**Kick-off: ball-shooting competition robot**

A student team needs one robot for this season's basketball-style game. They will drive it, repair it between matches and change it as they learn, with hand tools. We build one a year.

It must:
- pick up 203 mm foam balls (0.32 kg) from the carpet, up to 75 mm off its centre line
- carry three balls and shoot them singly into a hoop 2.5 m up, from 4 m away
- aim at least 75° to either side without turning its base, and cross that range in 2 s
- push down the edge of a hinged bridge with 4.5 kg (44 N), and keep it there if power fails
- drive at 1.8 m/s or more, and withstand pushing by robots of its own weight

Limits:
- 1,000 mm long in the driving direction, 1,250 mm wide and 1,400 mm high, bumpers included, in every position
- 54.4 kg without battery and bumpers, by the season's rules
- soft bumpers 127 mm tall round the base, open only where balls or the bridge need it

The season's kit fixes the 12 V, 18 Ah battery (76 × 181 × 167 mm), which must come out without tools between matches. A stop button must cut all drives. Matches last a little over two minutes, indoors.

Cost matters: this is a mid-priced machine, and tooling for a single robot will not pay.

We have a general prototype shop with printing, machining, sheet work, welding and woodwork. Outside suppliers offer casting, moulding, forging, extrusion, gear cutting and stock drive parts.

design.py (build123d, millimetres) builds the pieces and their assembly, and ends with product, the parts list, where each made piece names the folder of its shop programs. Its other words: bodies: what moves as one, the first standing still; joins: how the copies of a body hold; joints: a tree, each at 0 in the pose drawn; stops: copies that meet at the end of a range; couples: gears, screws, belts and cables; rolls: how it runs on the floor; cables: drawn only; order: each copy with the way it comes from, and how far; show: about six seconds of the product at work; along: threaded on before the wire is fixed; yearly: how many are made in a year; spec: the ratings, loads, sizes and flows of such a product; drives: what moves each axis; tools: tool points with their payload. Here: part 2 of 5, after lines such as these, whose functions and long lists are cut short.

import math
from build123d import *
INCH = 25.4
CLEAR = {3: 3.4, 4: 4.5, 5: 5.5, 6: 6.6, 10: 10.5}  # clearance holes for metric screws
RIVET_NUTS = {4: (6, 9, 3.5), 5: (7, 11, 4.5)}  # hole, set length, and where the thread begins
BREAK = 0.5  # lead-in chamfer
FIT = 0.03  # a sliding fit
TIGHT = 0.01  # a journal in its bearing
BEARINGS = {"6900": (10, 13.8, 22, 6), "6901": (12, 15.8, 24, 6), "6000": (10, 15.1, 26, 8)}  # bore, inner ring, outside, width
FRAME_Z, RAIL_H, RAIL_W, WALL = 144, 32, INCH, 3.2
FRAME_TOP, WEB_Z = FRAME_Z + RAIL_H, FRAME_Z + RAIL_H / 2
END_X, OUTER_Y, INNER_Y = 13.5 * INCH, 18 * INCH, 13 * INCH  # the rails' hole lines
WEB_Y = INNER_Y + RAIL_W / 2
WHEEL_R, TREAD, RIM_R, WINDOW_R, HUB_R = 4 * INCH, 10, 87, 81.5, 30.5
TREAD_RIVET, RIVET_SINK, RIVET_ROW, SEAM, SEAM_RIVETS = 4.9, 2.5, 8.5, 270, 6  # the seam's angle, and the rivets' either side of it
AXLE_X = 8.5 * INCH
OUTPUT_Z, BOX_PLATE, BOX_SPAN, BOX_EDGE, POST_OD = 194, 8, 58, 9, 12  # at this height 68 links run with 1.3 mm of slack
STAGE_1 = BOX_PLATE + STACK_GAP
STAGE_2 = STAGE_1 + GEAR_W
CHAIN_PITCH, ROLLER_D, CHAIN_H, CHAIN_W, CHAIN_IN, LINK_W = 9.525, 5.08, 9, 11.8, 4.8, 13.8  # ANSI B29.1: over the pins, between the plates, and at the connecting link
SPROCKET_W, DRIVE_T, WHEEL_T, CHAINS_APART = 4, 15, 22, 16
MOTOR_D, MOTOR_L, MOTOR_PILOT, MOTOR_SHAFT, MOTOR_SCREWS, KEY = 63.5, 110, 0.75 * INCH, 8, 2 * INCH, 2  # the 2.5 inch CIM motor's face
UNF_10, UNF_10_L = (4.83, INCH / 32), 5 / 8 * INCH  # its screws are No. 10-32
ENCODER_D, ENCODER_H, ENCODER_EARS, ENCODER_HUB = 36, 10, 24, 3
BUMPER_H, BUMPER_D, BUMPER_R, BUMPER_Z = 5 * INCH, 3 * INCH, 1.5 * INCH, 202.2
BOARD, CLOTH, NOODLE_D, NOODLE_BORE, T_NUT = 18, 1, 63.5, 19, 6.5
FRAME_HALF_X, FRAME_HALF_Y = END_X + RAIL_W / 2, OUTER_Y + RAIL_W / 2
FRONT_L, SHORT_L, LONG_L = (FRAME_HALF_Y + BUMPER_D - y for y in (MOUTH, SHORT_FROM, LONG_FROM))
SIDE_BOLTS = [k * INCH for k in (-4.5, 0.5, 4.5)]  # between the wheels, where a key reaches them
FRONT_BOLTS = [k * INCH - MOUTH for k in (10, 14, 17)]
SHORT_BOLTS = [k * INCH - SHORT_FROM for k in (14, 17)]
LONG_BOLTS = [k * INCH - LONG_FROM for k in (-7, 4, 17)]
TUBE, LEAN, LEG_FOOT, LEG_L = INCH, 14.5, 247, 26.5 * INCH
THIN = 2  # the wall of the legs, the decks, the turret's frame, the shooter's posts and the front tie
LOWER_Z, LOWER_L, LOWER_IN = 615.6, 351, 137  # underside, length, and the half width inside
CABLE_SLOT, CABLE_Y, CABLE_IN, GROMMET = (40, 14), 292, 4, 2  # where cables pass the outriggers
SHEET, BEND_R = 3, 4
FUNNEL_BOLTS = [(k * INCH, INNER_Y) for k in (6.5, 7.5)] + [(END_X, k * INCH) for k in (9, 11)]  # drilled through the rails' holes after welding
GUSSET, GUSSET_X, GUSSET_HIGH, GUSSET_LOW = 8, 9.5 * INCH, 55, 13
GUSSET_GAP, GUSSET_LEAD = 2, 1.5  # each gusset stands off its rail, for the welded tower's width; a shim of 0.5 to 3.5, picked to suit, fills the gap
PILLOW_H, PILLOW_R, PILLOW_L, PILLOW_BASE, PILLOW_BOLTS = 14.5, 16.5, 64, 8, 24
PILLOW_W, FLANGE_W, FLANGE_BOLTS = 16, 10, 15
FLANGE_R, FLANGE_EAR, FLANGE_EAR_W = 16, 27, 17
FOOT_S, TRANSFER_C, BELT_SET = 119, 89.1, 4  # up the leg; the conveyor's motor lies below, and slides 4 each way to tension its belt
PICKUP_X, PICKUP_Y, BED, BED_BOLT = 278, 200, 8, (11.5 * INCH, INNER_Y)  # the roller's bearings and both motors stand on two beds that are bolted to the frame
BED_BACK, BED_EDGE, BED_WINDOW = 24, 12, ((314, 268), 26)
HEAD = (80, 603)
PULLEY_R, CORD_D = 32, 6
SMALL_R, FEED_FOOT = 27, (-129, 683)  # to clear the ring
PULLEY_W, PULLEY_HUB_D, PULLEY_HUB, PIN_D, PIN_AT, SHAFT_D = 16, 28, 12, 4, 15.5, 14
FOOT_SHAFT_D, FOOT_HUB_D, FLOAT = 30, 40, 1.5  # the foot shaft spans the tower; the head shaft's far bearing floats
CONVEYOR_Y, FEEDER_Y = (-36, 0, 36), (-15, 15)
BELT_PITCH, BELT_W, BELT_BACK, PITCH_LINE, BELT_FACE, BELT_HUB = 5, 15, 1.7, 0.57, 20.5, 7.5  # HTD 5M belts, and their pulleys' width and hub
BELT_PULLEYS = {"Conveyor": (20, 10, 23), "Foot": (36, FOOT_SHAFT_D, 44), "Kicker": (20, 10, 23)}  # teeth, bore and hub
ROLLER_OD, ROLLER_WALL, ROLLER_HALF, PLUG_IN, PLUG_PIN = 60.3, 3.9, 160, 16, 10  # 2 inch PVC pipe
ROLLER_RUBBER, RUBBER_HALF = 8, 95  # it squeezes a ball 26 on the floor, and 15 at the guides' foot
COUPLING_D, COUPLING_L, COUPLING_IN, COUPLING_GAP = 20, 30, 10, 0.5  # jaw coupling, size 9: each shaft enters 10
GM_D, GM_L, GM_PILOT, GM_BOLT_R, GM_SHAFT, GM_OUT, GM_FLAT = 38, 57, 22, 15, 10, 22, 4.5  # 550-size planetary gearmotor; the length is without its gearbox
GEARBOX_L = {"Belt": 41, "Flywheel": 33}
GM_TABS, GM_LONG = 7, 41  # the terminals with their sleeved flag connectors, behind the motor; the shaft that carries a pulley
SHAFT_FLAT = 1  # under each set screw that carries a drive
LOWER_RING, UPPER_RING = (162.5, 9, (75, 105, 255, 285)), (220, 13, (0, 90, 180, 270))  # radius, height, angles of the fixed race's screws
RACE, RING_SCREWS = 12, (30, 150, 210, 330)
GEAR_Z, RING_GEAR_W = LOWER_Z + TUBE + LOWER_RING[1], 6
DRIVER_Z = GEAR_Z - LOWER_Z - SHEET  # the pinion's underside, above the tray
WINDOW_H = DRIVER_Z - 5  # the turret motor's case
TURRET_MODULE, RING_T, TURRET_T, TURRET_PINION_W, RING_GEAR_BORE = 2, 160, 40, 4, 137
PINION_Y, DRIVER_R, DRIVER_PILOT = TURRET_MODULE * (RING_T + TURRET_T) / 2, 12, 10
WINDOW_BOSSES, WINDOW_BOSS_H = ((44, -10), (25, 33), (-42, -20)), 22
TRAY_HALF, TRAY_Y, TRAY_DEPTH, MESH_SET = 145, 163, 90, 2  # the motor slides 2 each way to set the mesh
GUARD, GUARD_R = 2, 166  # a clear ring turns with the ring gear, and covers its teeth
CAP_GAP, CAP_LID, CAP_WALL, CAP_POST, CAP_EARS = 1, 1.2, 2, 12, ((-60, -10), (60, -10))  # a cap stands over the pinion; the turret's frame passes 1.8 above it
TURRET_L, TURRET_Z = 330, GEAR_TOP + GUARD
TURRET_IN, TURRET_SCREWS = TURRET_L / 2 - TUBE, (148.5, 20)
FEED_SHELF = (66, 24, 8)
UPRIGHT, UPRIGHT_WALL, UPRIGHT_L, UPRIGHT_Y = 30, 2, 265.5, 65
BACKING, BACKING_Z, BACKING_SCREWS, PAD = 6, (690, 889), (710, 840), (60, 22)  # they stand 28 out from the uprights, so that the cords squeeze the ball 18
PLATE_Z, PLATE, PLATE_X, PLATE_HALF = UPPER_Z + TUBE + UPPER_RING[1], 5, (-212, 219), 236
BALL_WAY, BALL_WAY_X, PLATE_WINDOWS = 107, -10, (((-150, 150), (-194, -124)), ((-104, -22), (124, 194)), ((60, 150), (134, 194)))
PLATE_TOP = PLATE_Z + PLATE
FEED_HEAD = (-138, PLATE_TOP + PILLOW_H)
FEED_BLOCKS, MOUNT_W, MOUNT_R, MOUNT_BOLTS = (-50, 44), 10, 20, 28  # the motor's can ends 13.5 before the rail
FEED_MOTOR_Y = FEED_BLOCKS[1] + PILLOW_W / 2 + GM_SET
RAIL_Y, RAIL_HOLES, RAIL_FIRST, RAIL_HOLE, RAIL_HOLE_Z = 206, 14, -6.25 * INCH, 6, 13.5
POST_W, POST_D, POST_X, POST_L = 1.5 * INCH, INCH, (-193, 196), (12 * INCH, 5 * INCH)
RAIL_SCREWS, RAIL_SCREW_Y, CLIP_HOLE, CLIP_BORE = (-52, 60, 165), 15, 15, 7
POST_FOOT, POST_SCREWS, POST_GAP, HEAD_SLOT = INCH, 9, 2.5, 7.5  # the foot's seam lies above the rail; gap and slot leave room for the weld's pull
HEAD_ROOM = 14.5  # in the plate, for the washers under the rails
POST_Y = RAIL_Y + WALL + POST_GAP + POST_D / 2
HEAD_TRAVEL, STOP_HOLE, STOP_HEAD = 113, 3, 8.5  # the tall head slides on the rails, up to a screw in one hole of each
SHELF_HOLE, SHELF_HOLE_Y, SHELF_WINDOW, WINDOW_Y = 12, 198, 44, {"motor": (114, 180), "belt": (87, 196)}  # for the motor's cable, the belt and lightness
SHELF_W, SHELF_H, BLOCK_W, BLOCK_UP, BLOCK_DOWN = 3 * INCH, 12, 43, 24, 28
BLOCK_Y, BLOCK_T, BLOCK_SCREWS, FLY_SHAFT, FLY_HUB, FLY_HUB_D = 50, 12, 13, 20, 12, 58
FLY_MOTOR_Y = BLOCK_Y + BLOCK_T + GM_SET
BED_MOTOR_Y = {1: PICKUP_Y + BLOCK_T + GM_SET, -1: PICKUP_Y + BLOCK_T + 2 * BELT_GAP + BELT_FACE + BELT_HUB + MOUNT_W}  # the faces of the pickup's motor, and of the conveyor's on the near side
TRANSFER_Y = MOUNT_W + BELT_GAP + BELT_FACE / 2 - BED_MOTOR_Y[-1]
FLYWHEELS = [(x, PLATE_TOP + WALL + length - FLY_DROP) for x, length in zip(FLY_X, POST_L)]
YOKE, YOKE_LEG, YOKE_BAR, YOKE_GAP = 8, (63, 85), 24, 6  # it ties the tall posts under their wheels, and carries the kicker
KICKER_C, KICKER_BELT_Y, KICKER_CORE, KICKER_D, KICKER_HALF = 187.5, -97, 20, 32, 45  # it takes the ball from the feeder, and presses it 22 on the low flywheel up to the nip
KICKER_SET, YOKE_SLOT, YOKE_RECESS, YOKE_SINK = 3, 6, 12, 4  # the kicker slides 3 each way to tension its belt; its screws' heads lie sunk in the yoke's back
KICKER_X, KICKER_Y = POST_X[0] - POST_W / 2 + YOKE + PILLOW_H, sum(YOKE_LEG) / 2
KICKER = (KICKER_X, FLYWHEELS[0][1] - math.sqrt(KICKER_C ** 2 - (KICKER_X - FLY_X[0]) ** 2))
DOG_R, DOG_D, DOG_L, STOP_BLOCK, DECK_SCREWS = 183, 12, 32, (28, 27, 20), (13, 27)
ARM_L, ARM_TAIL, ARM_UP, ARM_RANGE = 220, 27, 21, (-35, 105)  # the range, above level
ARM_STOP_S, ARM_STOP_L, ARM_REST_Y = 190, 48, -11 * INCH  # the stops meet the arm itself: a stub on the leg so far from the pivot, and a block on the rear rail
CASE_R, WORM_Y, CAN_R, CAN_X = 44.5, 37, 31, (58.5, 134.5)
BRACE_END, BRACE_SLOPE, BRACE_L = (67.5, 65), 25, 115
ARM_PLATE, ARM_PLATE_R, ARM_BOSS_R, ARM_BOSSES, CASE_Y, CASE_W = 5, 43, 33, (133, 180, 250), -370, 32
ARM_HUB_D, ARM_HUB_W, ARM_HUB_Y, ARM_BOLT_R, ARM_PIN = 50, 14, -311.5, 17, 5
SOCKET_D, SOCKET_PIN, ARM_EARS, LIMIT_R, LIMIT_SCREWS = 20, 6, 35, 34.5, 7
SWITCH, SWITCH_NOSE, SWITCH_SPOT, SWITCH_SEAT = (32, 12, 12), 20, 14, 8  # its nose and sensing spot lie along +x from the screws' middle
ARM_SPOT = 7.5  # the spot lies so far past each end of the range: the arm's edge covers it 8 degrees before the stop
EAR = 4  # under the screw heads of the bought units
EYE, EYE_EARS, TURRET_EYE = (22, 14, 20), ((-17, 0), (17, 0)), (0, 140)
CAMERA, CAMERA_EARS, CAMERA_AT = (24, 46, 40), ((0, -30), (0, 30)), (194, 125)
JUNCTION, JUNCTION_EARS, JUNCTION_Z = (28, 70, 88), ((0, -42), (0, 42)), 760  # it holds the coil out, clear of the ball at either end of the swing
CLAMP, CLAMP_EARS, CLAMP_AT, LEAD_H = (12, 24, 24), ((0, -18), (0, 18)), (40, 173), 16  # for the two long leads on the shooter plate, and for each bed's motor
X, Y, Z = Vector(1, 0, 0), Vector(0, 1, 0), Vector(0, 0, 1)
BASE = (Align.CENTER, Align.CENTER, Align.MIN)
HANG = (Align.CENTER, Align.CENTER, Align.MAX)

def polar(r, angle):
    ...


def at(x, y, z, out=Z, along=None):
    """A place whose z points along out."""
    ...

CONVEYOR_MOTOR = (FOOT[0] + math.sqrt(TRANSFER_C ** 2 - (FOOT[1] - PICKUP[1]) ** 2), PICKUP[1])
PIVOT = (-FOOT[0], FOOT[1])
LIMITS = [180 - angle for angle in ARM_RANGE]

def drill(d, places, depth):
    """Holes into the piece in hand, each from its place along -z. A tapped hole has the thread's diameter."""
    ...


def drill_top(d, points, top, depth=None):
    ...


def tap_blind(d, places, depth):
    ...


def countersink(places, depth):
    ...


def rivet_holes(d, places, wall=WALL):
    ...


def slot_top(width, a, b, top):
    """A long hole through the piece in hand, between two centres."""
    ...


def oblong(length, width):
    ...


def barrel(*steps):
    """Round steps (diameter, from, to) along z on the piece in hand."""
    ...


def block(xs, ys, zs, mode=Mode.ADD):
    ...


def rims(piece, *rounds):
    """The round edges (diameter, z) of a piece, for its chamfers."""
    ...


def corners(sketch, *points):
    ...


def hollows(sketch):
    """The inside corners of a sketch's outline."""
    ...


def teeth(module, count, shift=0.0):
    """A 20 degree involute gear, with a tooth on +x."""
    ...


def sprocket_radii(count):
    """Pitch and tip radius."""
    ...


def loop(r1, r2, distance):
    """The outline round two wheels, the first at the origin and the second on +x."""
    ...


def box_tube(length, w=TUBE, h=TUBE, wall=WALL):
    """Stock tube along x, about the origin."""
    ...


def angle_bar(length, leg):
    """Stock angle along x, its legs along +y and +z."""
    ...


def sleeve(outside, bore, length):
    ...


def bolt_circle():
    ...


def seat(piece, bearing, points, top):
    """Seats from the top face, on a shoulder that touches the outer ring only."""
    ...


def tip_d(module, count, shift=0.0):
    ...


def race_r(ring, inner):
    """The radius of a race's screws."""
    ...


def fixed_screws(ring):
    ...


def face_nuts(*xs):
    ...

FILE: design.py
def gusset_outline():
    """About the middle of its two screws."""
    with BuildSketch() as outline:
        Polygon((-1.5 * INCH, -GUSSET_LOW), (1.5 * INCH, -GUSSET_LOW), (1.5 * INCH, GUSSET_LOW), (7, GUSSET_HIGH), (-7, GUSSET_HIGH), (-1.5 * INCH, GUSSET_LOW), align=None)
        fillet(outline.vertices(), 4)
    return outline.sketch


def make_gusset():
    """Its top face is welded to the leg; a rebate with a lead-in passes the rail."""
    floor, step = GUSSET - GUSSET_GAP, RAIL_H / 2 + GUSSET_GAP
    with BuildPart() as piece:
        extrude(gusset_outline(), GUSSET)
        with BuildSketch(Plane.YZ):
            Polygon((-GUSSET_LOW, floor - GUSSET_LEAD), (GUSSET_LEAD - GUSSET_LOW, floor), (step, floor), (step, GUSSET), (-GUSSET_LOW, GUSSET), align=None)
        extrude(amount=2 * INCH, both=True, mode=Mode.SUBTRACT)
        drill_top(6, [(-INCH, 0), (INCH, 0)], GUSSET)
    return piece.part


def make_gusset_shim():
    with BuildPart() as piece:
        with BuildSketch():
            RectangleRounded(3 * INCH, 2 * (GUSSET_LOW - GUSSET_LEAD), 4)
        extrude(amount=GUSSET_GAP)
        drill_top(CLEAR[6], [(-INCH, 0), (INCH, 0)], GUSSET_GAP)
    return piece.part


def gearmotor_holes(centre, turn, top):
    drill_top(GM_PILOT + 0.05, [centre], top)
    drill_top(CLEAR[4], [(centre[0] + u, centre[1] + v) for u, v in (polar(GM_BOLT_R, turn + 90 * k) for k in range(4))], top)


def make_turret_tray():
    """About the pinion's axis, underside at z = 0; the motor's screws pass through slots."""
    near, far = TRAY_Y - PINION_Y, TRAY_Y + TRAY_DEPTH - PINION_Y
    with BuildPart() as piece:
        with BuildSketch(Plane.YZ) as section:
            Polygon((near, 0), (far, 0), (far, TUBE), (far - SHEET, TUBE), (far - SHEET, SHEET), (near, SHEET), align=None)
            fillet(corners(section, (far - SHEET, SHEET)), BEND_R)
            fillet(corners(section, (far, 0)), BEND_R + SHEET)
        extrude(amount=TRAY_HALF - 5, both=True)
        for x, y in WINDOW_BOSSES:
            slot_top(CLEAR[5], (x, y - MESH_SET), (x, y + MESH_SET), SHEET)
        drill_top(4, CAP_EARS, SHEET)
    return piece.part


# ---- Conveyor, pickup and feeder

def bed_rows(side):
    """(x, y) of the bearing block and of the motor block."""
    return (PICKUP_X, PICKUP_Y + BLOCK_T / 2), (PICKUP_X if side > 0 else CONVEYOR_MOTOR[0], BED_MOTOR_Y[side] - MOUNT_W / 2)


def bed(side):
    """x and y are the robot's. It braces a front corner of the frame, and holds a bearing and a motor on one flat face."""
    (x, y), (front, low), (_, high), edge = BED_BOLT, *FUNNEL_BOLTS[2:], BED_EDGE
    back, inner, (bearing_row, motor_row) = PICKUP_X - BED_BACK - BELT_SET, PICKUP_Y - 4, bed_rows(side)
    corners_ = [(back, inner), (PICKUP_X + BED_BACK, inner), (front + edge, low - edge), (front + edge, high + edge), (x + edge, y - edge), (x + edge, y + edge), (x - edge, y + edge), (x - edge, high + edge), (back, motor_row[1] + edge)]
    bolts = lambda row: [(row[0] + s * BLOCK_SCREWS, side * row[1]) for s in (-1, 1)]
    with BuildPart() as piece:
        with BuildSketch() as outline:
            Polygon(*[(u, side * v) for u, v in corners_[::side]], align=None)
            fillet(outline.vertices(), 5)
        extrude(amount=BED)
        drill_top(BED_WINDOW[1], [(BED_WINDOW[0][0], side * BED_WINDOW[0][1])], BED)
        drill_top(CLEAR[6], [(u, side * v) for u, v in (BED_BOLT, *FUNNEL_BOLTS[2:])], BED)
        drill_top(CLEAR[5], bolts(bearing_row), BED)
        if side > 0:
            drill_top(CLEAR[5], bolts(motor_row), BED)
        else:
            for u, v in bolts(motor_row):
                slot_top(6, (u - BELT_SET, v), (u + BELT_SET, v), BED)
    return piece.part


def make_far_bed():
    return bed(1)


def make_near_bed():
    return bed(-1)


def make_pillow_block():
    with BuildPart() as piece:
        with BuildSketch() as outline:
            Circle(PILLOW_R)
            with Locations((0, -PILLOW_H)):
                Rectangle(2 * PILLOW_R, PILLOW_H, align=(Align.CENTER, Align.MIN))
                Rectangle(PILLOW_L, PILLOW_BASE, align=(Align.CENTER, Align.MIN))
                Rectangle(PILLOW_L, PILLOW_R, align=(Align.CENTER, Align.MAX), mode=Mode.SUBTRACT)
            fillet(hollows(outline), 3.2)
        extrude(amount=PILLOW_W)
        seat(piece, "6901", [(0, 0)], PILLOW_W)
        drill(CLEAR[5], [at(s * PILLOW_BOLTS, PILLOW_BASE - PILLOW_H, PILLOW_W / 2, Y) for s in (-1, 1)], PILLOW_BASE)
    return piece.part


def make_flange_block():
    bolts = LOWER_Z + TUBE / 2 - HEAD[1]
    with BuildPart() as piece:
        with BuildSketch() as outline:
            Circle(FLANGE_R)
            SlotCenterPoint((0, -FLANGE_EAR / 2), (0, -FLANGE_EAR), FLANGE_EAR_W)
            with Locations((0, bolts / 2 + 9)):
                RectangleRounded(2 * FLANGE_BOLTS + 16, bolts - 4, 3)
            Rectangle(2 * FLANGE_R, bolts, align=(Align.CENTER, Align.MIN))
            fillet(hollows(outline), 3.2)
        extrude(amount=FLANGE_W)
        seat(piece, "6901", [(0, 0)], FLANGE_W)
        drill_top(CLEAR[5], [(-FLANGE_BOLTS, bolts), (FLANGE_BOLTS, bolts), (0, -FLANGE_EAR)], FLANGE_W)
    return piece.part


def pin_holes(d, outside, heights):
    drill(d, [at(outside / 2, 0, z, X) for z in heights], outside)


def pulley(r, shaft=SHAFT_D, hub=PULLEY_HUB_D):
    """About the middle of its groove; the hub is at +z."""
    half = PULLEY_W / 2
    with BuildPart() as piece:
        barrel((2 * r, -half, half), (2 * r - 10, half, half + 1.5), (2 * r - 22, half, half + 3), (hub, half, half + PULLEY_HUB))
        Torus(r, CORD_D / 2, mode=Mode.SUBTRACT)
        drill(2 * r - 10, [at(0, 0, -half, -Z)], 1.5)
        drill(2 * r - 22, [at(0, 0, -half, -Z)], 3)
        drill_top(shaft + 0.1, [(0, 0)], half + PULLEY_HUB, PULLEY_W + PULLEY_HUB)
        chamfer(rims(piece, (hub, half + PULLEY_HUB), (shaft + 0.1, half + PULLEY_HUB), (shaft + 0.1, 3 - half)), BREAK)
        pin_holes(PIN_D, hub, [PIN_AT])
    return piece.part


def make_pulley():
    return pulley(PULLEY_R)


def make_small_pulley():
    return pulley(SMALL_R)


def make_foot_pulley():
    return pulley(PULLEY_R, FOOT_SHAFT_D, FOOT_HUB_D)


def line_shaft(shoulder, width, body=(), ends=(0, 0), pins=(), flats=()):
    """z is the robot's y. Each shoulder has a journal for a 6901 bearing, and may have an end beyond it for a belt pulley, or at +z for a coupling, with a flat."""
    journal, outer = BEARINGS["6901"][0] + TIGHT, shoulder + width
    tips = [(GM_SHAFT if end else journal, s * (outer + end)) for s, end in zip((-1, 1), ends)]
    with BuildPart() as piece:
        barrel((journal, -outer, outer), (SHAFT_D, -shoulder, shoulder), *[(d, -half, half) for d, half in body])
        if any(ends):
            barrel((GM_SHAFT, tips[0][1], tips[1][1]))
        chamfer(rims(piece, *tips, *[(d, s * half) for d, half in body for s in (-1, 1)]), BREAK)
        if pins:
            pin_holes(PIN_D, FOOT_SHAFT_D, pins)
        for d, low, high in [*flats, *[(GM_SHAFT, tips[1][1] - COUPLING_IN + 1, tips[1][1])] * bool(ends[1])]:
            block((-d, d), (d / 2 - SHAFT_FLAT, d), (low, high), Mode.SUBTRACT)
    return piece.part


LEG_BLOCK_Y = INNER_Y - PILLOW_W / 2
FEED_FOOT_Y = TURRET_IN - FEED_SHELF[1] / 2 - PILLOW_W / 2
FEED_MIDDLE = sum(FEED_BLOCKS) / 2
FOOT_SCREW_Y = TRANSFER_Y + (BELT_FACE + BELT_HUB) / 2
COUPLED = COUPLING_GAP + COUPLING_IN
BELT_END = -KICKER_BELT_Y + BELT_FACE / 2 + BELT_HUB


def make_foot_shaft():
    return line_shaft(LEG_BLOCK_Y, PILLOW_W, [(FOOT_SHAFT_D, INNER_Y - TUBE / 2 - 3)], pins=[y + PIN_AT for y in CONVEYOR_Y], flats=[(FOOT_SHAFT_D, FOOT_SCREW_Y - 5, FOOT_SCREW_Y + 5)])


def make_head_shaft():
    """The near bearing is pressed on and locates it; the far one slides, for the welded deck's width."""
    bore, shoulder, end = BEARINGS["6901"][0], LOWER_IN - FLANGE_W, LOWER_IN - 1
    with BuildPart() as piece:
        barrel((bore + TIGHT, -end, -shoulder), (SHAFT_D, -shoulder, shoulder - FLOAT), (bore - FIT, shoulder - FLOAT, end - FLOAT))
        chamfer(rims(piece, (bore + TIGHT, -end), (bore - FIT, end - FLOAT)), BREAK)
        pin_holes(PIN_D, SHAFT_D, [y + PIN_AT for y in CONVEYOR_Y])
    return piece.part


def make_pickup_shaft():
    return line_shaft(PICKUP_Y, BLOCK_T, ends=(0, COUPLED), pins=[s * (ROLLER_HALF + PLUG_PIN) for s in (-1, 1)])


def make_feeder_head_shaft():
    return line_shaft(FEED_BLOCKS[1] - FEED_MIDDLE - PILLOW_W / 2, PILLOW_W, ends=(0, COUPLED), pins=[y - PIN_AT - FEED_MIDDLE for y in FEEDER_Y])


def make_feeder_foot_shaft():
    return line_shaft(FEED_FOOT_Y, PILLOW_W, pins=[y - PIN_AT for y in FEEDER_Y])


def make_roller_sleeve():
    return sleeve(ROLLER_OD + 2 * ROLLER_RUBBER, ROLLER_OD, 2 * RUBBER_HALF)


def make_roller_tube():
    return sleeve(ROLLER_OD, ROLLER_OD - 2 * ROLLER_WALL, 2 * ROLLER_HALF)


def make_roller_plug():
    """The tube ends at z = 0."""
    inside = ROLLER_OD - 2 * ROLLER_WALL - 0.3
    with BuildPart() as piece:
        barrel((inside, -PLUG_IN, 0), (ROLLER_OD - 0.3, 0, 3), (PULLEY_HUB_D, 3, PLUG_PIN + 6))
        drill_top(SHAFT_D + 0.1, [(0, 0)], PLUG_PIN + 6, PLUG_IN + PLUG_PIN + 6)
        drill(inside - 8, [at(0, 0, -PLUG_IN, -Z)], PLUG_IN - 2)
        chamfer(rims(piece, (inside, -PLUG_IN), (PULLEY_HUB_D, PLUG_PIN + 6), (SHAFT_D + 0.1, PLUG_PIN + 6)), BREAK)
        pin_holes(PIN_D, PULLEY_HUB_D, [PLUG_PIN])
    return piece.part


# ---- Turret

def ring_screws(ring):
    return [polar(race_r(ring, True), angle) for angle in RING_SCREWS]


def turret_screws():
    out, along = TURRET_SCREWS
    return [p for s in (-1, 1) for p in ((s * along, out), (s * along, -out), (out, s * along))]


def ring_gear_opening():
    """The ball's way, and a notch for the feeder's cords."""
    with BuildSketch() as opening:
        Circle(RING_GEAR_BORE)
        with Locations((-RING_GEAR_BORE, 0)):
            RectangleRounded(20, 60, 4)
    return opening.sketch


def make_ring_gear():
    with BuildPart() as piece:
        extrude(teeth(TURRET_MODULE, RING_T), RING_GEAR_W)
        extrude(ring_gear_opening(), RING_GEAR_W, mode=Mode.SUBTRACT)
        countersink([Pos(x, y, RING_GEAR_W) for x, y in ring_screws(LOWER_RING)], RING_GEAR_W)
        drill_top(4, turret_screws(), RING_GEAR_W)
    return piece.part


def make_gear_guard():
    """It lies between the ring gear and the turret's frame."""
    with BuildPart() as piece:
        with BuildSketch():
            Circle(GUARD_R)
            add(ring_gear_opening(), mode=Mode.SUBTRACT)
        extrude(amount=GUARD)
        drill_top(CLEAR[4], turret_screws(), GUARD)
    return piece.part


def make_pinion_cap():
    """About the pinion's axis, on the tray. Lid and skirt come to 2 mm of the gear guard, so that no cord or finger enters the mesh."""
    inside, ceiling = tip_d(TURRET_MODULE, TURRET_T) + 4 * MESH_SET, DRIVER_Z + TURRET_PINION_W + CAP_GAP
    skirt, top = WINDOW_H + 2 * CAP_GAP, ceiling + CAP_LID
    with BuildPart() as piece:
        with BuildSketch(Plane.XY.offset(skirt)):
            Circle(inside / 2 + CAP_WALL)
            SlotCenterPoint((0, CAP_EARS[0][1]), CAP_EARS[1], CAP_POST)
            with Locations((0, -PINION_Y)):
                Circle(GUARD_R + 2, mode=Mode.SUBTRACT)
        extrude(amount=top - skirt)
        with Locations(*CAP_EARS):
            Cylinder(CAP_POST / 2, skirt, align=BASE)
        drill_top(inside, [(0, 0)], ceiling)
        drill_top(8, CAP_EARS, top, top - EAR)
        drill_top(CLEAR[4], CAP_EARS, EAR)
    return piece.part


def driver_holes():
    return [polar(DRIVER_R, 120 * k) for k in range(3)]


def make_turret_pinion():
    with BuildPart() as piece:
        extrude(teeth(TURRET_MODULE, TURRET_T), TURRET_PINION_W)
        drill_top(DRIVER_PILOT + FIT, [(0, 0)], TURRET_PINION_W)
        countersink([Pos(x, y, TURRET_PINION_W) for x, y in driver_holes()], TURRET_PINION_W)
    return piece.part


def turret_tube(length):
    """The screws into the ring gear clamp the lower wall, and pass the upper one."""
    places = [(s * TURRET_SCREWS[1], TURRET_SCREWS[0] - TURRET_IN - TUBE / 2) for s in (-1, 1)]
    with BuildPart() as piece:
        add(box_tube(length, wall=THIN))
        drill_top(8, places, TUBE / 2, THIN)
        drill_top(CLEAR[4], places, TUBE / 2, TUBE)
    return piece.part


def make_turret_side():
    return turret_tube(TURRET_L)


def make_turret_end():
    with BuildPart() as piece:
        add(turret_tube(2 * TURRET_IN))
        rivet_holes(5, face_nuts(-UPRIGHT_Y, UPRIGHT_Y), THIN)
    return piece.part


def make_feeder_shelf():
    with BuildPart() as piece:
        Box(*FEED_SHELF, align=BASE)
        drill_top(5, [(-PILLOW_BOLTS, 0), (PILLOW_BOLTS, 0)], FEED_SHELF[2])
    return piece.part


BACKING_NUTS = [Pos(z - TURRET_Z, 0, UPRIGHT / 2) for z in BACKING_SCREWS]
CLIP_NUTS = [at(PLATE_TOP + CLIP_HOLE - TURRET_Z, 0, -UPRIGHT / 2, -Z)]
JUNCTION_NUTS = [at(JUNCTION_Z + v - TURRET_Z, UPRIGHT / 2, 0, Y) for _, v in JUNCTION_EARS]


def make_near_upright():
    """x runs up from its foot, and z points to the ball. The foot's screw clamps the rear wall, and passes the front one."""
    with BuildPart() as piece:
        with Locations((UPRIGHT_L / 2, 0, 0)):
            add(box_tube(UPRIGHT_L, UPRIGHT, UPRIGHT, UPRIGHT_WALL))
        drill_top(10, [(TUBE / 2, 0)], UPRIGHT / 2, UPRIGHT_WALL)
        drill_top(CLEAR[5], [(TUBE / 2, 0)], UPRIGHT / 2, UPRIGHT)
        rivet_holes(4, BACKING_NUTS, UPRIGHT_WALL)
        rivet_holes(5, CLIP_NUTS, UPRIGHT_WALL)
    return piece.part


def make_far_upright():
    with BuildPart() as piece:
        add(make_near_upright())
        rivet_holes(4, JUNCTION_NUTS, UPRIGHT_WALL)
    return piece.part


def make_upright_clip():
    with BuildPart() as piece:
        add(angle_bar(25, INCH))
        drill(CLIP_BORE, [at(0, CLIP_HOLE, WALL), at(0, WALL, CLIP_HOLE, Y)], WALL)
    return piece.part


def make_backing():
    with BuildPart() as piece:
        with BuildSketch():
            RectangleRounded(2 * UPRIGHT_Y + UPRIGHT, BACKING_Z[1] - BACKING_Z[0], 4)
        extrude(amount=BACKING)
        countersink([Pos(s * UPRIGHT_Y, z - sum(BACKING_Z) / 2, BACKING) for s in (-1, 1) for z in BACKING_SCREWS], BACKING)
    return piece.part


def make_feed_pad():
    with BuildPart() as piece:
        with BuildSketch():
            RectangleRounded(PAD[0], BACKING_Z[1] - BACKING_Z[0], 4)
        extrude(amount=PAD[1])
    return piece.part


def head_slot():
    """The centres of the slot for the tall head's screws."""
    play = (HEAD_SLOT - 6) / 2
    return POST_X[0] - POST_SCREWS + play, POST_X[0] + POST_SCREWS + HEAD_TRAVEL - play

def make_shooter_plate():
    """One opening for the ball, the uprights, their cables and the feeder's pulleys; a slot for its motor, and windows that lighten it."""
    feed, side, inside = FEED_HEAD[0], UPRIGHT_Y + UPRIGHT / 2 + 1, [y - math.copysign(PILLOW_W / 2 + 4, y) for y in FEED_BLOCKS]
    motor = ((feed - MOUNT_R + 4, feed + MOUNT_R - 4), (FEED_MOTOR_Y - 1, FEED_MOTOR_Y + GEARBOX_L["Belt"] + GM_L - 4))
    openings = [((90, TURRET_IN + 1), (-side, side + 30)), ((feed - 40, -80), inside), ((50, 100), (-side, side)), motor, *PLATE_WINDOWS]
    with BuildPart() as piece:
        with BuildSketch():
            with Locations((sum(PLATE_X) / 2, 0)):
                RectangleRounded(PLATE_X[1] - PLATE_X[0], 2 * PLATE_HALF, 3)
            with Locations((BALL_WAY_X, 0)):
                Circle(BALL_WAY, mode=Mode.SUBTRACT)
            for xs, ys in openings:
                with Locations((sum(xs) / 2, sum(ys) / 2)):
                    RectangleRounded(xs[1] - xs[0], ys[1] - ys[0], 2, mode=Mode.SUBTRACT)
        extrude(amount=PLATE)
        countersink([Pos(x, y, PLATE) for x, y in ring_screws(UPPER_RING)], PLATE)
        drill_top(4, [(x, s * (RAIL_Y + RAIL_SCREW_Y)) for x in RAIL_SCREWS for s in (-1, 1)], PLATE)
        for s, y in zip((-1, 1), FEED_BLOCKS):
            slot_top(HEAD_ROOM, *[(x, s * POST_Y) for x in head_slot()], PLATE)
            drill_top(HEAD_ROOM, [(POST_X[1] + u, s * POST_Y) for u in (-POST_SCREWS, POST_SCREWS)], PLATE)
            drill_top(5, [(TURRET_IN + CLIP_HOLE, s * UPRIGHT_Y), *[(feed + u, y) for u in (-PILLOW_BOLTS, PILLOW_BOLTS)]], PLATE)
        drill_top(CLEAR[6], [(DOG_R, 0)], PLATE)
        drill_top(4, [(feed + s * MOUNT_BOLTS, FEED_MOTOR_Y - MOUNT_W / 2) for s in (-1, 1)], PLATE)
        drill_top(4, [(TURRET_EYE[0], TURRET_EYE[1] + u) for u, _ in EYE_EARS], PLATE)
        drill_top(4, [(x, y + v) for (x, y), ears in ((CAMERA_AT, CAMERA_EARS), (CLAMP_AT, CLAMP_EARS)) for _, v in ears], PLATE)
    return piece.part


def make_feeder_mount():
    with BuildPart() as piece:
        with BuildSketch() as outline:
            Circle(MOUNT_R)
            with Locations((0, -PILLOW_H)):
                Rectangle(2 * MOUNT_BOLTS + 12, PILLOW_BASE, align=(Align.CENTER, Align.MIN))
            fillet([v for v in hollows(outline) if v.Y > -PILLOW_H + 1], 3.2)
            with Locations((0, -PILLOW_H)):
                Rectangle(2 * MOUNT_R, MOUNT_R, align=(Align.CENTER, Align.MAX), mode=Mode.SUBTRACT)
        extrude(amount=MOUNT_W)
        gearmotor_holes((0, 0), 45, MOUNT_W)
        drill(CLEAR[4], [at(s * MOUNT_BOLTS, PILLOW_BASE - PILLOW_H, MOUNT_W / 2, Y) for s in (-1, 1)], PILLOW_BASE)
    return piece.part


def make_far_shooter_rail():
    """The tall post slides in the slot and the short one stands on two holes; a screw in the row of holes stops it at its setting."""
    with BuildPart() as piece:
        with Locations((sum(PLATE_X) / 2, 0, 0)):
            add(angle_bar(PLATE_X[1] - PLATE_X[0], INCH))
        drill(RAIL_HOLE, [at(RAIL_FIRST + k * INCH, 0, RAIL_HOLE_Z, -Y) for k in range(RAIL_HOLES)], WALL)
        countersink([Pos(x, RAIL_SCREW_Y, WALL) for x in RAIL_SCREWS], WALL)
        slot_top(HEAD_SLOT, *[(x, POST_Y - RAIL_Y) for x in head_slot()], WALL)
        drill_top(HEAD_SLOT, [(POST_X[1] + u, POST_Y - RAIL_Y) for u in (-POST_SCREWS, POST_SCREWS)], WALL)
    return piece.part


def make_near_shooter_rail():
    with BuildPart() as piece:
        add(mirror(make_far_shooter_rail(), Plane.XZ, mode=Mode.PRIVATE))
    return piece.part


def make_post_foot():
    with BuildPart() as piece:
        Box(POST_W, POST_D, POST_FOOT, align=BASE)
        tap_blind(6, [at(s * POST_SCREWS, 0, 0, -Z) for s in (-1, 1)], 14)
    return piece.part


def post(length):
    """x runs up from the rail; it stands on its foot."""
    with BuildPart() as piece:
        with Locations(((length + POST_FOOT) / 2, 0, 0)):
            add(box_tube(length - POST_FOOT, POST_W, POST_D, THIN))
    return piece.part


def make_tall_post():
    return post(POST_L[0])


def make_short_post():
    return post(POST_L[1])


def shelf(window, blocks):
    """x runs from its free end to the post; its top is z = 0."""
    with BuildPart() as piece:
        block((0, POST_Y - POST_D / 2 - BLOCK_Y), (-SHELF_W / 2, SHELF_W / 2), (-SHELF_H, 0))
        with BuildSketch(), Locations((sum(window) / 2 - BLOCK_Y, 0)):
            RectangleRounded(window[1] - window[0], SHELF_WINDOW, 4)
        extrude(amount=-SHELF_H, mode=Mode.SUBTRACT)
        drill_top(CLEAR[5], [(y - BLOCK_Y, s * BLOCK_SCREWS) for y in blocks for s in (-1, 1)], 0, SHELF_H)
    return piece.part


BLOCK_ROWS = (BLOCK_Y + BLOCK_T / 2, FLY_MOTOR_Y - MOUNT_W / 2)


def make_shelf():
    with BuildPart() as piece:
        add(shelf(WINDOW_Y["motor"], BLOCK_ROWS))
        drill_top(SHELF_HOLE, [(SHELF_HOLE_Y - BLOCK_Y, 0)], 0, SHELF_H)
    return piece.part


def make_near_shelf():
    return shelf(WINDOW_Y["belt"], BLOCK_ROWS[:1])


def make_head_yoke():
    """About the kicker's middle, y up: two legs from the shelves to its pillow blocks, and a bar under the flywheels."""
    (inside, outside), top = YOKE_LEG, FLYWHEELS[0][1] - KICKER[1]
    below = PILLOW_BOLTS + KICKER_SET + (outside - inside) / 2
    with BuildPart() as piece:
        with BuildSketch() as outline:
            with Locations((-KICKER_Y, -below), (KICKER_Y, -below)):
                Rectangle(outside - inside, top - BLOCK_DOWN - SHELF_H + below, align=(Align.CENTER, Align.MIN))
            with Locations((0, top - WHEEL_R - YOKE_GAP)):
                Rectangle(2 * KICKER_Y, YOKE_BAR, align=(Align.CENTER, Align.MAX))
            fillet(hollows(outline), 6)
        extrude(amount=YOKE)
        for x, y in [(s * KICKER_Y, t * PILLOW_BOLTS) for s in (-1, 1) for t in (-1, 1)]:
            slot_top(YOKE_SLOT, (x, y - KICKER_SET), (x, y + KICKER_SET), YOKE)
            slot_top(YOKE_RECESS, (x, y - KICKER_SET), (x, y + KICKER_SET), YOKE_SINK)
    return piece.part


def shooter_block(thick):
    with BuildPart() as piece:
        block((-BLOCK_W / 2, BLOCK_W / 2), (-BLOCK_DOWN, BLOCK_UP), (0, thick))
        fillet(piece.edges().filter_by(Axis.Z).group_by(Axis.Y)[-1], 2)
        tap_blind(5, [at(s * BLOCK_SCREWS, -BLOCK_DOWN, thick / 2, -Y) for s in (-1, 1)], 14)
    return piece.part


def make_bearing_block():
    with BuildPart() as piece:
        add(shooter_block(BLOCK_T))
        seat(piece, "6901", [(0, 0)], BLOCK_T)
    return piece.part


def make_motor_block():
    with BuildPart() as piece:
        add(shooter_block(MOUNT_W))
        gearmotor_holes((0, 0), 0, MOUNT_W)
    return piece.part


def make_flywheel_shaft():
    """The coupling goes on at +z; on the tall head the kicker's belt pulley goes on at -z."""
    return line_shaft(BLOCK_Y, BLOCK_T, [(FLY_SHAFT - FIT, BLOCK_Y - 1)], (BELT_END - BLOCK_Y - BLOCK_T, COUPLED))


def make_kicker_shaft():
    return line_shaft(KICKER_Y - PILLOW_W / 2, PILLOW_W, [(KICKER_CORE, KICKER_Y - PILLOW_W / 2 - 2)], (BELT_END - KICKER_Y - PILLOW_W / 2, 0))


def make_kicker_sleeve():
    return sleeve(KICKER_D, KICKER_CORE, 2 * KICKER_HALF)


def make_flywheel_hub():
    spigot, top = BEARINGS["6000"][2] - FIT, FLY_HUB + 7
    with BuildPart() as piece:
        barrel((FLY_HUB_D, 0, FLY_HUB), (spigot, FLY_HUB, top))
        drill_top(FLY_SHAFT, [(0, 0)], top)
        chamfer(rims(piece, (FLY_HUB_D, 0), (spigot, top), (FLY_SHAFT, 0), (FLY_SHAFT, top)), BREAK)
        drill_top(5, bolt_circle(), FLY_HUB)
        drill(6, [Rot(0, 0, angle) * at(FLY_HUB_D / 2, 0, FLY_HUB / 2, X) for angle in (0, 120)], FLY_HUB_D / 2)
    return piece.part


def make_dog():
    with BuildPart() as piece:
        barrel((DOG_D, -DOG_L, 0))
        chamfer(rims(piece, (DOG_D, -DOG_L)), BREAK)
        tap_blind(6, [Pos(0, 0, 0)], 14)
    return piece.part


def make_stop_block():
    with BuildPart() as piece:
        Box(STOP_BLOCK[0], STOP_BLOCK[2], STOP_BLOCK[1], align=BASE)
        drill_top(CLEAR[4], [(-LIMIT_SCREWS, 0), (LIMIT_SCREWS, 0)], STOP_BLOCK[1])
    return piece.part


# ---- Arm

def arm_bosses():
    return [polar(ARM_BOSS_R, angle) for angle in ARM_BOSSES]


def arm_switches():
    """On the switch plate, each with its nose beyond one end of the range."""
    return [Rot(0, 0, angle) * Pos(LIMIT_R, s * (ARM_SPOT - SWITCH_SPOT)) * Rot(0, 0, 90 * s) for angle, s in zip(LIMITS, (1, -1))]


def make_arm_motor_plate():
    with BuildPart() as piece:
        with BuildSketch() as outline:
            Circle(ARM_PLATE_R)
            with Locations(Pos(*BRACE_END) * Rot(0, 0, BRACE_SLOPE)):
                Rectangle(BRACE_L - 12, INCH, align=(Align.MAX, Align.CENTER))
            fillet(hollows(outline), 2.5)
        extrude(amount=ARM_PLATE)
        drill_top(SOCKET_D + 3, [(0, 0)], ARM_PLATE)
        drill_top(CLEAR[6], arm_bosses(), ARM_PLATE)
        drill_top(3, [polar(s * ENCODER_EARS, ARM_EARS) for s in (-1, 1)], ARM_PLATE)
    return piece.part


def make_arm_switch_plate():
    """The three large holes let the gearmotor's screws through."""
    with BuildPart() as piece:
        with BuildSketch():
            Circle(ARM_PLATE_R + 1)
        extrude(amount=ARM_PLATE)
        drill_top(14, [(0, 0)], ARM_PLATE)
        drill_top(11.5, arm_bosses(), ARM_PLATE)
        drill(4, [place * Pos(s * LIMIT_SCREWS, 0, ARM_PLATE) for place in arm_switches() for s in (-1, 1)], ARM_PLATE)
    return piece.part


def make_arm_stop():
    return box_tube(ARM_STOP_L)


ARM_REST_H = PIVOT[1] - FRAME_TOP + (END_X + PIVOT[0]) * math.tan(math.radians(ARM_RANGE[0])) - TUBE / 2 / math.cos(math.radians(ARM_RANGE[0]))


def make_arm_rest():
    """It stands on the rear rail, and the lowered arm lies on its sloping top."""
    with BuildPart() as piece:
        Box(RAIL_W, RAIL_W, 2 * ARM_REST_H, align=BASE)
        split(bisect_by=Plane((0, 0, ARM_REST_H), z_dir=-Z.rotate(Axis.Y, ARM_RANGE[0])))
        tap_blind(6, [at(0, 0, 0, -Z)], 20)
    return piece.part


def make_arm_axle():
    """z is the robot's y, from the mouth of the socket that takes the gearmotor's shaft."""
    journal, mouth = BEARINGS["6901"][0] + TIGHT, CASE_Y + 1
    shoulder, end = -INNER_Y - PILLOW_W / 2 - mouth, ARM_HUB_Y + ARM_HUB_W - 0.5 - mouth
    with BuildPart() as piece:
        barrel((SOCKET_D, 0, shoulder - 2), (15, shoulder - 2, shoulder), (journal, shoulder, end))
        drill(journal + FIT, [at(0, 0, 0, -Z)], 19)
        chamfer(rims(piece, (SOCKET_D, 0), (journal + FIT, 0), (SOCKET_D, shoulder - 2), (journal, end)), BREAK)
        pin_holes(ARM_PIN, SOCKET_D, [SOCKET_PIN, ARM_HUB_Y + ARM_HUB_W / 2 - mouth])
    return piece.part


def make_arm_hub():
    """The cross pin lies along x, and the arm along y."""
    bore = BEARINGS["6901"][0] + FIT
    with BuildPart() as piece:
        add(sleeve(ARM_HUB_D, bore, ARM_HUB_W))
        chamfer(rims(piece, *[(d, z) for d in (ARM_HUB_D, bore) for z in (0, ARM_HUB_W)]), BREAK)
        drill_top(6, [(0, -ARM_BOLT_R), (0, ARM_BOLT_R)], ARM_HUB_W)
        pin_holes(ARM_PIN, ARM_HUB_D, [ARM_HUB_W / 2])
    return piece.part


def make_arm():
    """The hub's screws clamp the wall at -z, and pass the other."""
    screws = [(-ARM_BOLT_R, 0), (ARM_BOLT_R, 0)]
    with BuildPart() as piece:
        with Locations(((ARM_L - ARM_TAIL) / 2, 0, 0)):
            add(box_tube(ARM_L + ARM_TAIL))
        drill_top(11, screws, TUBE / 2, WALL)
        drill_top(CLEAR[6], screws, TUBE / 2, TUBE)
    return piece.part


# ---- Bumpers: x along them, z outward from the board's back

def cushion(length, corner, inset=0):
    """The bumper's outside, or the room inside its cloth. A corner bumper is rounded at +x."""
    with BuildPart() as piece:
        block((inset, length - inset), (inset - BUMPER_H / 2, BUMPER_H / 2 - inset), (0, BUMPER_D - inset))
        front = piece.edges().group_by(Axis.Z)[-1]
        rounded = list(front.filter_by(Axis.X))
        if corner:
            rounded += [front.sort_by(Axis.X)[-1], *piece.edges().filter_by(Axis.Z).group_by(Axis.X)[-1]]
        fillet(rounded, BUMPER_R - inset)
    return piece.part


def cover(length, corner):
    with BuildPart() as piece:
        add(cushion(length, corner))
        add(cushion(length, corner, CLOTH), mode=Mode.SUBTRACT)
    return piece.part


def bumper_board(length, corner, bolts):
    """A corner board has two rows of holes, so that it serves either side."""
    with BuildPart() as piece:
        block((CLOTH, length - (BUMPER_R + 2 if corner else CLOTH)), (CLOTH - BUMPER_H / 2, BUMPER_H / 2 - CLOTH), (0, BOARD))
        drill_top(T_NUT, [(x, s * (WEB_Z - BUMPER_Z)) for x in bolts for s in ((1, -1) if corner else (1,))], BOARD)
    return piece.part


def foam(length, corner):
    """Two foam tubes, as the cloth squeezes them."""
    places = [(s * (NOODLE_D / 2 - 1.5), (BOARD + BUMPER_D - CLOTH) / 2) for s in (-1, 1)]
    with BuildPart() as piece:
        with BuildSketch(Plane.YZ), Locations(*places):
            Circle(NOODLE_D / 2 + 1)
            Circle(NOODLE_BORE / 2, mode=Mode.SUBTRACT)
        extrude(amount=length)
        add(cushion(length, corner, CLOTH), mode=Mode.INTERSECT)
        split(bisect_by=Plane.XY.offset(BOARD))
    return piece.part


def make_side_cover():
    return cover(2 * FRAME_HALF_X, False)


def make_front_cover():
    return cover(FRONT_L, True)


def make_short_cover():
    return cover(SHORT_L, True)


def make_long_cover():
    return cover(LONG_L, True)


def make_side_board():
    return bumper_board(2 * FRAME_HALF_X, False, [FRAME_HALF_X + x for x in SIDE_BOLTS])


def make_front_board():
    return bumper_board(FRONT_L, True, FRONT_BOLTS)


def make_short_board():
    return bumper_board(SHORT_L, True, SHORT_BOLTS)


def make_long_board():
    return bumper_board(LONG_L, True, LONG_BOLTS)


# ---- Bought parts

def socket(across, top, depth):
    with BuildSketch(Plane.XY.offset(top)) as key:
        RegularPolygon(across / 2, 6, major_radius=False)
    extrude(key.sketch, -depth, mode=Mode.SUBTRACT)


def make_cap_screw(d, length):
    head, key = {3: (5.5, 2.5), 4: (7, 3), UNF_10[0]: (7.9, 4), 5: (STOP_HEAD, 4), 6: (10, 5)}[d]
    with BuildPart() as piece:
        barrel((d, -length, 0), (head, 0, d))
        socket(key, d, 0.55 * d)
    return piece.part


def make_button_screw(d, length):
    head, key = {4: (7.6, 2.5), 5: (9.5, 3), 6: (10.5, 4)}[d]
    with BuildPart() as piece:
        with BuildSketch(Plane.XZ):
            with BuildLine():
                Polyline((0.4 * d, 0.55 * d), (0, 0.55 * d), (0, -length), (d / 2, -length), (d / 2, 0), (head / 2, 0), (head / 2, 0.08 * d))
                RadiusArc((0.4 * d, 0.55 * d), (head / 2, 0.08 * d), d)
            make_face()
        revolve()
        socket(key, 0.55 * d, 0.35 * d)
    return piece.part


def make_flat_screw(d, length):
    with BuildPart() as piece:
        barrel((d, -length, 0))
        Cone(d / 2, 1.12 * d, 0.62 * d, align=HANG)
        socket(2.5, 0, 1.8)
    return piece.part


def make_set_screw(d, length):
    with BuildPart() as piece:
        barrel((d, -length, 0))
        chamfer(rims(piece, (d, -length)), 0.6)
        socket(d / 2, 0, 0.39 * length)
    return piece.part


def hexagon(d, height):
    with BuildSketch() as head:
        RegularPolygon({4: 7, 5: 8, 6: 10, 10: 16}[d] / 2, 6, major_radius=False)
    extrude(head.sketch, height)


def make_bolt(d, length):
    with BuildPart() as piece:
        barrel((d, -length, 0))
        hexagon(d, {5: 3.5, 6: 4, 10: 6.4}[d])
    return piece.part


def make_lock_nut(d):
    height, insert = {4: (3.2, 1.8), 5: (4.7, 1.5), 6: (5.2, 1.8), 10: (8.4, 3)}[d]
    with BuildPart() as piece:
        hexagon(d, height)
        barrel((1.4 * d, height, height + insert))
        drill_top(d, [(0, 0)], height + insert)
    return piece.part


def make_rivet_nut(d):
    """Countersunk; the bulge that forms behind the wall is left off"""
    hole, length, plain = RIVET_NUTS[d]
    with BuildPart() as piece:
        barrel((hole, -length, 0))
        Cone(hole / 2, hole / 2 + BREAK, BREAK, align=HANG)
        drill_top(d, [(0, 0)], 0, length)
        drill_top(d + 0.4, [(0, 0)], 0, plain)
    return piece.part


def make_tread_rivet():
    """As set: the wide head is drawn into the rubber, and the bulb lies inside the rim."""
    grip = WHEEL_R - RIVET_SINK - RIM_R + 0.1
    with BuildPart() as piece:
        barrel((12, 0, 1.5), (TREAD_RIVET, -grip, 0), (6.5, -grip - 3, -grip))
        drill_top(2.6, [(0, 0)], 1.5, 4)
    return piece.part


def make_grommet(length, width, wall):
    """For a hole or slot; its second lip is left off"""
    with BuildPart() as piece:
        extrude(oblong(length + 2 * GROMMET, width + 2 * GROMMET), 1.2)
        extrude(oblong(length, width), -wall - 1)
        extrude(oblong(length - 2 * GROMMET, width - 2 * GROMMET), wall + 2, both=True, mode=Mode.SUBTRACT)
    return piece.part


def make_cable_tie(reach):
    """Round a leg and the cables beside it: x points inboard, and y out of the tower."""
    half = TUBE / 2
    with BuildPart() as piece:
        with BuildSketch():
            inside = Polygon((-half, -half), (half, -half), (reach, -11), (reach, -1), (half, half), (-half, half), align=None)
            offset(amount=1)
            add(inside, mode=Mode.SUBTRACT)
        extrude(amount=2.4, both=True)
    return piece.part


def make_motor_tie():
    """Round a gearmotor and its lead, which lies at +x."""
    with BuildPart() as piece:
        extrude(loop(GM_D / 2 + 1, 3.5, GM_D / 2 + 2.5), 2.4, both=True)
        extrude(loop(GM_D / 2, 2.5, GM_D / 2 + 2.5), 2.4, both=True, mode=Mode.SUBTRACT)
    return piece.part


def make_t_nut():
    with BuildPart() as piece:
        barrel((T_NUT, -12, 0), (17, 0, 1))
        drill_top(5, [(0, 0)], 1, 13)
    return piece.part


def make_pin(d, length, bore=0):
    with BuildPart() as piece:
        barrel((d, 0, length))
        chamfer(piece.edges().filter_by(GeomType.CIRCLE), 0.3)
        if bore:
            drill_top(bore, [(0, 0)], length)
    return piece.part


def make_inner_ring(bearing):
    bore, inner, _, width = BEARINGS[bearing]
    return sleeve(inner, bore, width)


def make_outer_ring(bearing):
    _, inner, outside, width = BEARINGS[bearing]
    return sleeve(outside, inner + 0.5, width)


def make_fixed_race(ring):
    with BuildPart() as piece:
        add(sleeve(2 * ring[0], 2 * (ring[0] - RACE), ring[1] - 1))
        countersink([Pos(x, y, ring[1] - 1) for x, y in fixed_screws(ring)], ring[1])
    return piece.part


def make_turning_race(ring):
    outside = ring[0] - RACE - 0.3
    with BuildPart() as piece:
        with Locations((0, 0, 1)):
            add(sleeve(2 * outside, 2 * (outside - RACE), ring[1] - 1))
        drill_top(4, ring_screws(ring), ring[1])
    return piece.part


def motor_threads():
    return [(0, s * MOTOR_SCREWS / 2) for s in (-1, 1)]


def make_drive_motor():
    with BuildPart() as piece:
        barrel((MOTOR_D, -MOTOR_L, 0), (MOTOR_PILOT, 0, 3))
        chamfer(rims(piece, (MOTOR_D, -MOTOR_L), (MOTOR_D, 0)), 1)
        drill_top(MOTOR_SHAFT + 0.1, [(0, 0)], 3, 23)
        drill_top(UNF_10[0], motor_threads(), 0, 10)
    return piece.part


def make_drive_motor_shaft():
    with BuildPart() as piece:
        barrel((MOTOR_SHAFT, -19.9, 30))
        block((0, (MOTOR_SHAFT + KEY) / 2 - 0.1), (-KEY / 2, KEY / 2), (STAGE_1, STAGE_2))
    return piece.part


def gearmotor_threads():
    return [polar(GM_BOLT_R, 90 * k) for k in range(4)]


def make_gearmotor(gearbox):
    with BuildPart() as piece:
        barrel((GM_PILOT, 0, 2), (GM_D, -gearbox, 0), (GM_D - 3, -gearbox - 52, -gearbox), (GM_D - 10, -gearbox - GM_L, -gearbox))
        with Locations((0, 9, -gearbox - GM_L), (0, -9, -gearbox - GM_L)):  # its terminals
            Box(7, 3, GM_TABS, align=HANG)
        drill_top(GM_SHAFT + 0.1, [(0, 0)], 2, 22)
        drill_top(4, gearmotor_threads(), 0, 10)
    return piece.part


def make_gearmotor_shaft(out=GM_OUT):
    with BuildPart() as piece:
        barrel((GM_SHAFT, -19.9, out))
        block((GM_FLAT, GM_SHAFT), (-GM_SHAFT, GM_SHAFT), (10, out), Mode.SUBTRACT)
    return piece.part


def coupling_screws():
    """The mouths of its two set screws."""
    return [at(COUPLING_D / 2, 0, z, X) for z in (COUPLING_IN / 2, COUPLING_L - COUPLING_IN / 2)]


def make_coupling():
    """Two hubs and the elastic spider between them, which takes up 1 degree and 0.1 mm, drawn as one"""
    with BuildPart() as piece:
        barrel((COUPLING_D, 0, COUPLING_IN), (COUPLING_D - 1, 0, COUPLING_L), (COUPLING_D, COUPLING_L - COUPLING_IN, COUPLING_L))
        drill_top(GM_SHAFT + FIT, [(0, 0)], COUPLING_L)
        chamfer(rims(piece, *[(d, z) for d in (COUPLING_D, GM_SHAFT + FIT) for z in (0, COUPLING_L)]), BREAK)
        drill(4, coupling_screws(), COUPLING_D / 2)
    return piece.part


def belt_r(kind):
    """Over a belt pulley's teeth."""
    return BELT_PULLEYS[kind][0] * BELT_PITCH / 2 / math.pi - PITCH_LINE


def hub_screws(kind):
    return [Rot(0, 0, angle) * at(BELT_PULLEYS[kind][2] / 2, 0, (BELT_FACE + BELT_HUB) / 2, X) for angle in (0, 90)]


def make_belt_pulley(kind):
    """About the belt's middle, with two flanges; the hub is at +z. Its teeth are left off"""
    (_, bore, hub), r, half = BELT_PULLEYS[kind], belt_r(kind), BELT_FACE / 2
    with BuildPart() as piece:
        barrel((2 * r, -half, half), (2 * r + 5, -half, 2 - half), (2 * r + 5, half - 2, half), (hub, half, half + BELT_HUB))
        drill_top(bore + FIT, [(0, 0)], half + BELT_HUB, BELT_FACE + BELT_HUB)
        chamfer(rims(piece, (bore + FIT, -half), (bore + FIT, half + BELT_HUB)), BREAK)
        drill(4, hub_screws(kind), hub / 2)
    return piece.part


def make_belt(first, second, centres):
    """Its back; the teeth are left off"""
    r1, r2 = belt_r(first), belt_r(second)
    with BuildPart() as piece:
        extrude(loop(r1 + BELT_BACK, r2 + BELT_BACK, centres), BELT_W / 2, both=True)
        extrude(loop(r1, r2, centres), BELT_W / 2, both=True, mode=Mode.SUBTRACT)
    return piece.part


def make_turret_motor():
    """A flat window-lift worm gearmotor, lying on its back."""
    high = WINDOW_H
    with BuildPart() as piece:
        barrel((68, 0, high))
        block((-52, 10), (8, 34), (0, high))
        with BuildSketch(Plane.YZ.offset(-52)), Locations((21, high / 2)):
            Circle(19)
            Rectangle(40, high, mode=Mode.INTERSECT)
        extrude(amount=-70)
        with Locations(at(-122, 21, high / 2, -X)):
            Cylinder(8, 8, align=BASE)
        for x, y in WINDOW_BOSSES:
            with BuildSketch(), Locations(Rot(0, 0, math.degrees(math.atan2(y, x)))):
                SlotCenterPoint((math.hypot(x, y) - 8, 0), (math.hypot(x, y), 0), 12)
            extrude(amount=WINDOW_BOSS_H)
        drill_top(5, WINDOW_BOSSES, WINDOW_BOSS_H)
        drill_top(12.1, [(0, 0)], high, 15)
    return piece.part


def make_turret_motor_output():
    face = DRIVER_Z
    with BuildPart() as piece:
        barrel((12, face - 19.9, face), (2 * DRIVER_R + 10, face - 4.5, face), (DRIVER_PILOT, face, face + TURRET_PINION_W - 0.5))
        drill_top(4, driver_holes(), face, 4.5)
    return piece.part


ARM_BOSS_H = -CASE_Y - WEB_Y - ARM_PLATE


def make_arm_motor():
    """A van-door worm gearmotor; z points outboard from the face of its gear case."""
    worm = at(0, WORM_Y, CASE_W / 2, X, Y)
    with BuildPart() as can:
        barrel((2 * CAN_R, *CAN_X))
        fillet(rims(can, (2 * CAN_R, CAN_X[1])), 4)
        block((-CAN_R - 1, CAN_R + 1), (1.8 - CAN_R, CAN_R - 1.8), CAN_X, Mode.INTERSECT)
        add(Pos(0, 0, CAN_X[1] - 6) * sleeve(2 * CAN_R + 2, 2 * CAN_R - 5, 0.8), mode=Mode.SUBTRACT)  # the end cap's seam
    with BuildPart() as piece:
        barrel((2 * CASE_R, 0, CASE_W))
        block((-23, 30), (20, WORM_Y + 10), (0, CASE_W))
        with Locations((-42, 25, 4)):
            Cylinder(4.5, CASE_W - 8, align=BASE)
        with Locations(worm):
            with Locations((2, 0, -35)):
                Cylinder(6.5, 14, align=BASE)
            with Locations((0, 0, 28)):
                Cone(15, CAN_R - 3, 11, align=BASE)
            barrel((25, 21, 28), (2 * CAN_R - 4, 39, 51.5), (2 * CAN_R + 4, 51.5, CAN_X[0]), (34, CAN_X[1], CAN_X[1] + 9), (25, CAN_X[1], CAN_X[1] + 14), (20, CAN_X[1], CAN_X[1] + 18))
            with Locations((0, CAN_R - 2, 45), (0, 2 - CAN_R, 45)):
                Cylinder(3.6, 7, align=BASE)
            add(can.part)
            add(Pos(0, 0, 55.5) * sleeve(2 * CAN_R + 6, 2 * CAN_R + 2, 0.8), mode=Mode.SUBTRACT)  # where the can's flange meets the case's
            for z in (23, 26):  # ribs round the worm's neck
                barrel((28, z, z + 1.5))
        with Locations((-42, 25, CASE_W - 4)):
            Cylinder(2, 3, align=HANG, mode=Mode.SUBTRACT)
        with Locations(*arm_bosses()):
            Cylinder(6.5, ARM_BOSS_H, align=HANG)
        drill(6, [at(x, y, -ARM_BOSS_H, -Z) for x, y in arm_bosses()], 14)
        drill(12.1, [at(0, 0, 0, -Z)], 20)
    return piece.part


def make_arm_motor_shaft():
    """z is the robot's y, from the mouth of the axle's socket."""
    with BuildPart() as piece:
        barrel((12, -20.9, 17))
        pin_holes(ARM_PIN, 12, [SOCKET_PIN])
    return piece.part


def make_encoder(bore):
    with BuildPart() as piece:
        with BuildSketch():
            SlotCenterToCenter(2 * ENCODER_EARS, 9)
        extrude(amount=EAR)
        barrel((ENCODER_D, 0, ENCODER_H))
        drill_top(bore + 0.6, [(0, 0)], ENCODER_H)
        drill_top(bore + 2 * ENCODER_HUB + 0.6, [(0, 0)], ENCODER_H - 0.7, ENCODER_H - 1.4)
        drill_top(CLEAR[3], [(-ENCODER_EARS, 0), (ENCODER_EARS, 0)], EAR)
        drill(4, [at(0, ENCODER_D / 2, ENCODER_H / 2, Y)], ENCODER_D / 2)
    return piece.part


def make_encoder_rotor(bore):
    with BuildPart() as piece:
        add(sleeve(bore + 2 * ENCODER_HUB, bore + FIT, ENCODER_H - 2))
        drill(3, [at(0, bore / 2 + ENCODER_HUB, ENCODER_H / 2 - 1, Y)], bore / 2)
    return piece.part


def make_limit_switch():
    """Inductive: nothing touches it. The arm passes 3 mm over it and the dog 2.2 mm; it reaches 5."""
    (length, width, height), screws = SWITCH, [(-LIMIT_SCREWS, 0), (LIMIT_SCREWS, 0)]
    with BuildPart() as piece:
        block((SWITCH_NOSE - length, SWITCH_NOSE), (-width / 2, width / 2), (0, height))
        drill_top(CLEAR[4], screws, height)
        drill_top(7.5, screws, height, height - SWITCH_SEAT)
    return piece.part


def chain_runs(grow=0):
    """The two straight runs of the chain's pitch line, each (start, end), about the drive sprocket; the wheel lies toward +x."""
    wheels = [(Vector(0, 0), sprocket_radii(DRIVE_T)[0]), (Vector(AXLE_X, WHEEL_R - OUTPUT_Z), sprocket_radii(WHEEL_T)[0])]
    runs = []
    for (a, r1), (b, r2) in (wheels, wheels[::-1]):
        out = (b - a).normalized().rotate(Axis.Z, math.degrees(math.acos((r1 - r2) / (b - a).length)))
        runs.append((a + out * (r1 + grow), b + out * (r2 + grow)))
    return runs


def chain_outline(grow):
    runs = chain_runs(grow)
    with BuildSketch() as outline:
        with BuildLine():
            for (a, b), (c, _) in zip(runs, runs[1:] + runs[:1]):
                Line(a, b)
                TangentArc(b, c, tangent=b - a)
        make_face()
    return outline.sketch


def make_chain():
    """Rollers and waisted side plates, as wide as the pins, with the connecting link in the upper run; round the sprockets the plates stand as plain bands"""
    links = [Location(Plane(a, x_dir=b - a, z_dir=Z)) * Pos(k * CHAIN_PITCH, 0) for a, b in chain_runs() for k in range(2, int((b - a).length / CHAIN_PITCH) - 1)]
    with BuildPart() as piece:
        extrude(chain_outline(CHAIN_H / 2), CHAIN_W / 2, both=True)
        extrude(chain_outline(-CHAIN_H / 2), CHAIN_W / 2, both=True, mode=Mode.SUBTRACT)
        with Locations(links[2]):
            Box(CHAIN_PITCH + 6, CHAIN_H - 2, LINK_W)
        for centre, count in (((0, 0), DRIVE_T), ((AXLE_X, WHEEL_R - OUTPUT_Z), WHEEL_T)):
            with Locations(centre):
                Cylinder(sprocket_radii(count)[1], CHAIN_IN, mode=Mode.SUBTRACT)
        with Locations(*links):
            Box(CHAIN_PITCH - ROLLER_D, 10, CHAIN_IN, mode=Mode.SUBTRACT)
        with Locations(*[link * Pos(0, s * 7.2) for link in links for s in (-1, 1)]):
            Cylinder(4, LINK_W, mode=Mode.SUBTRACT)
    return piece.part
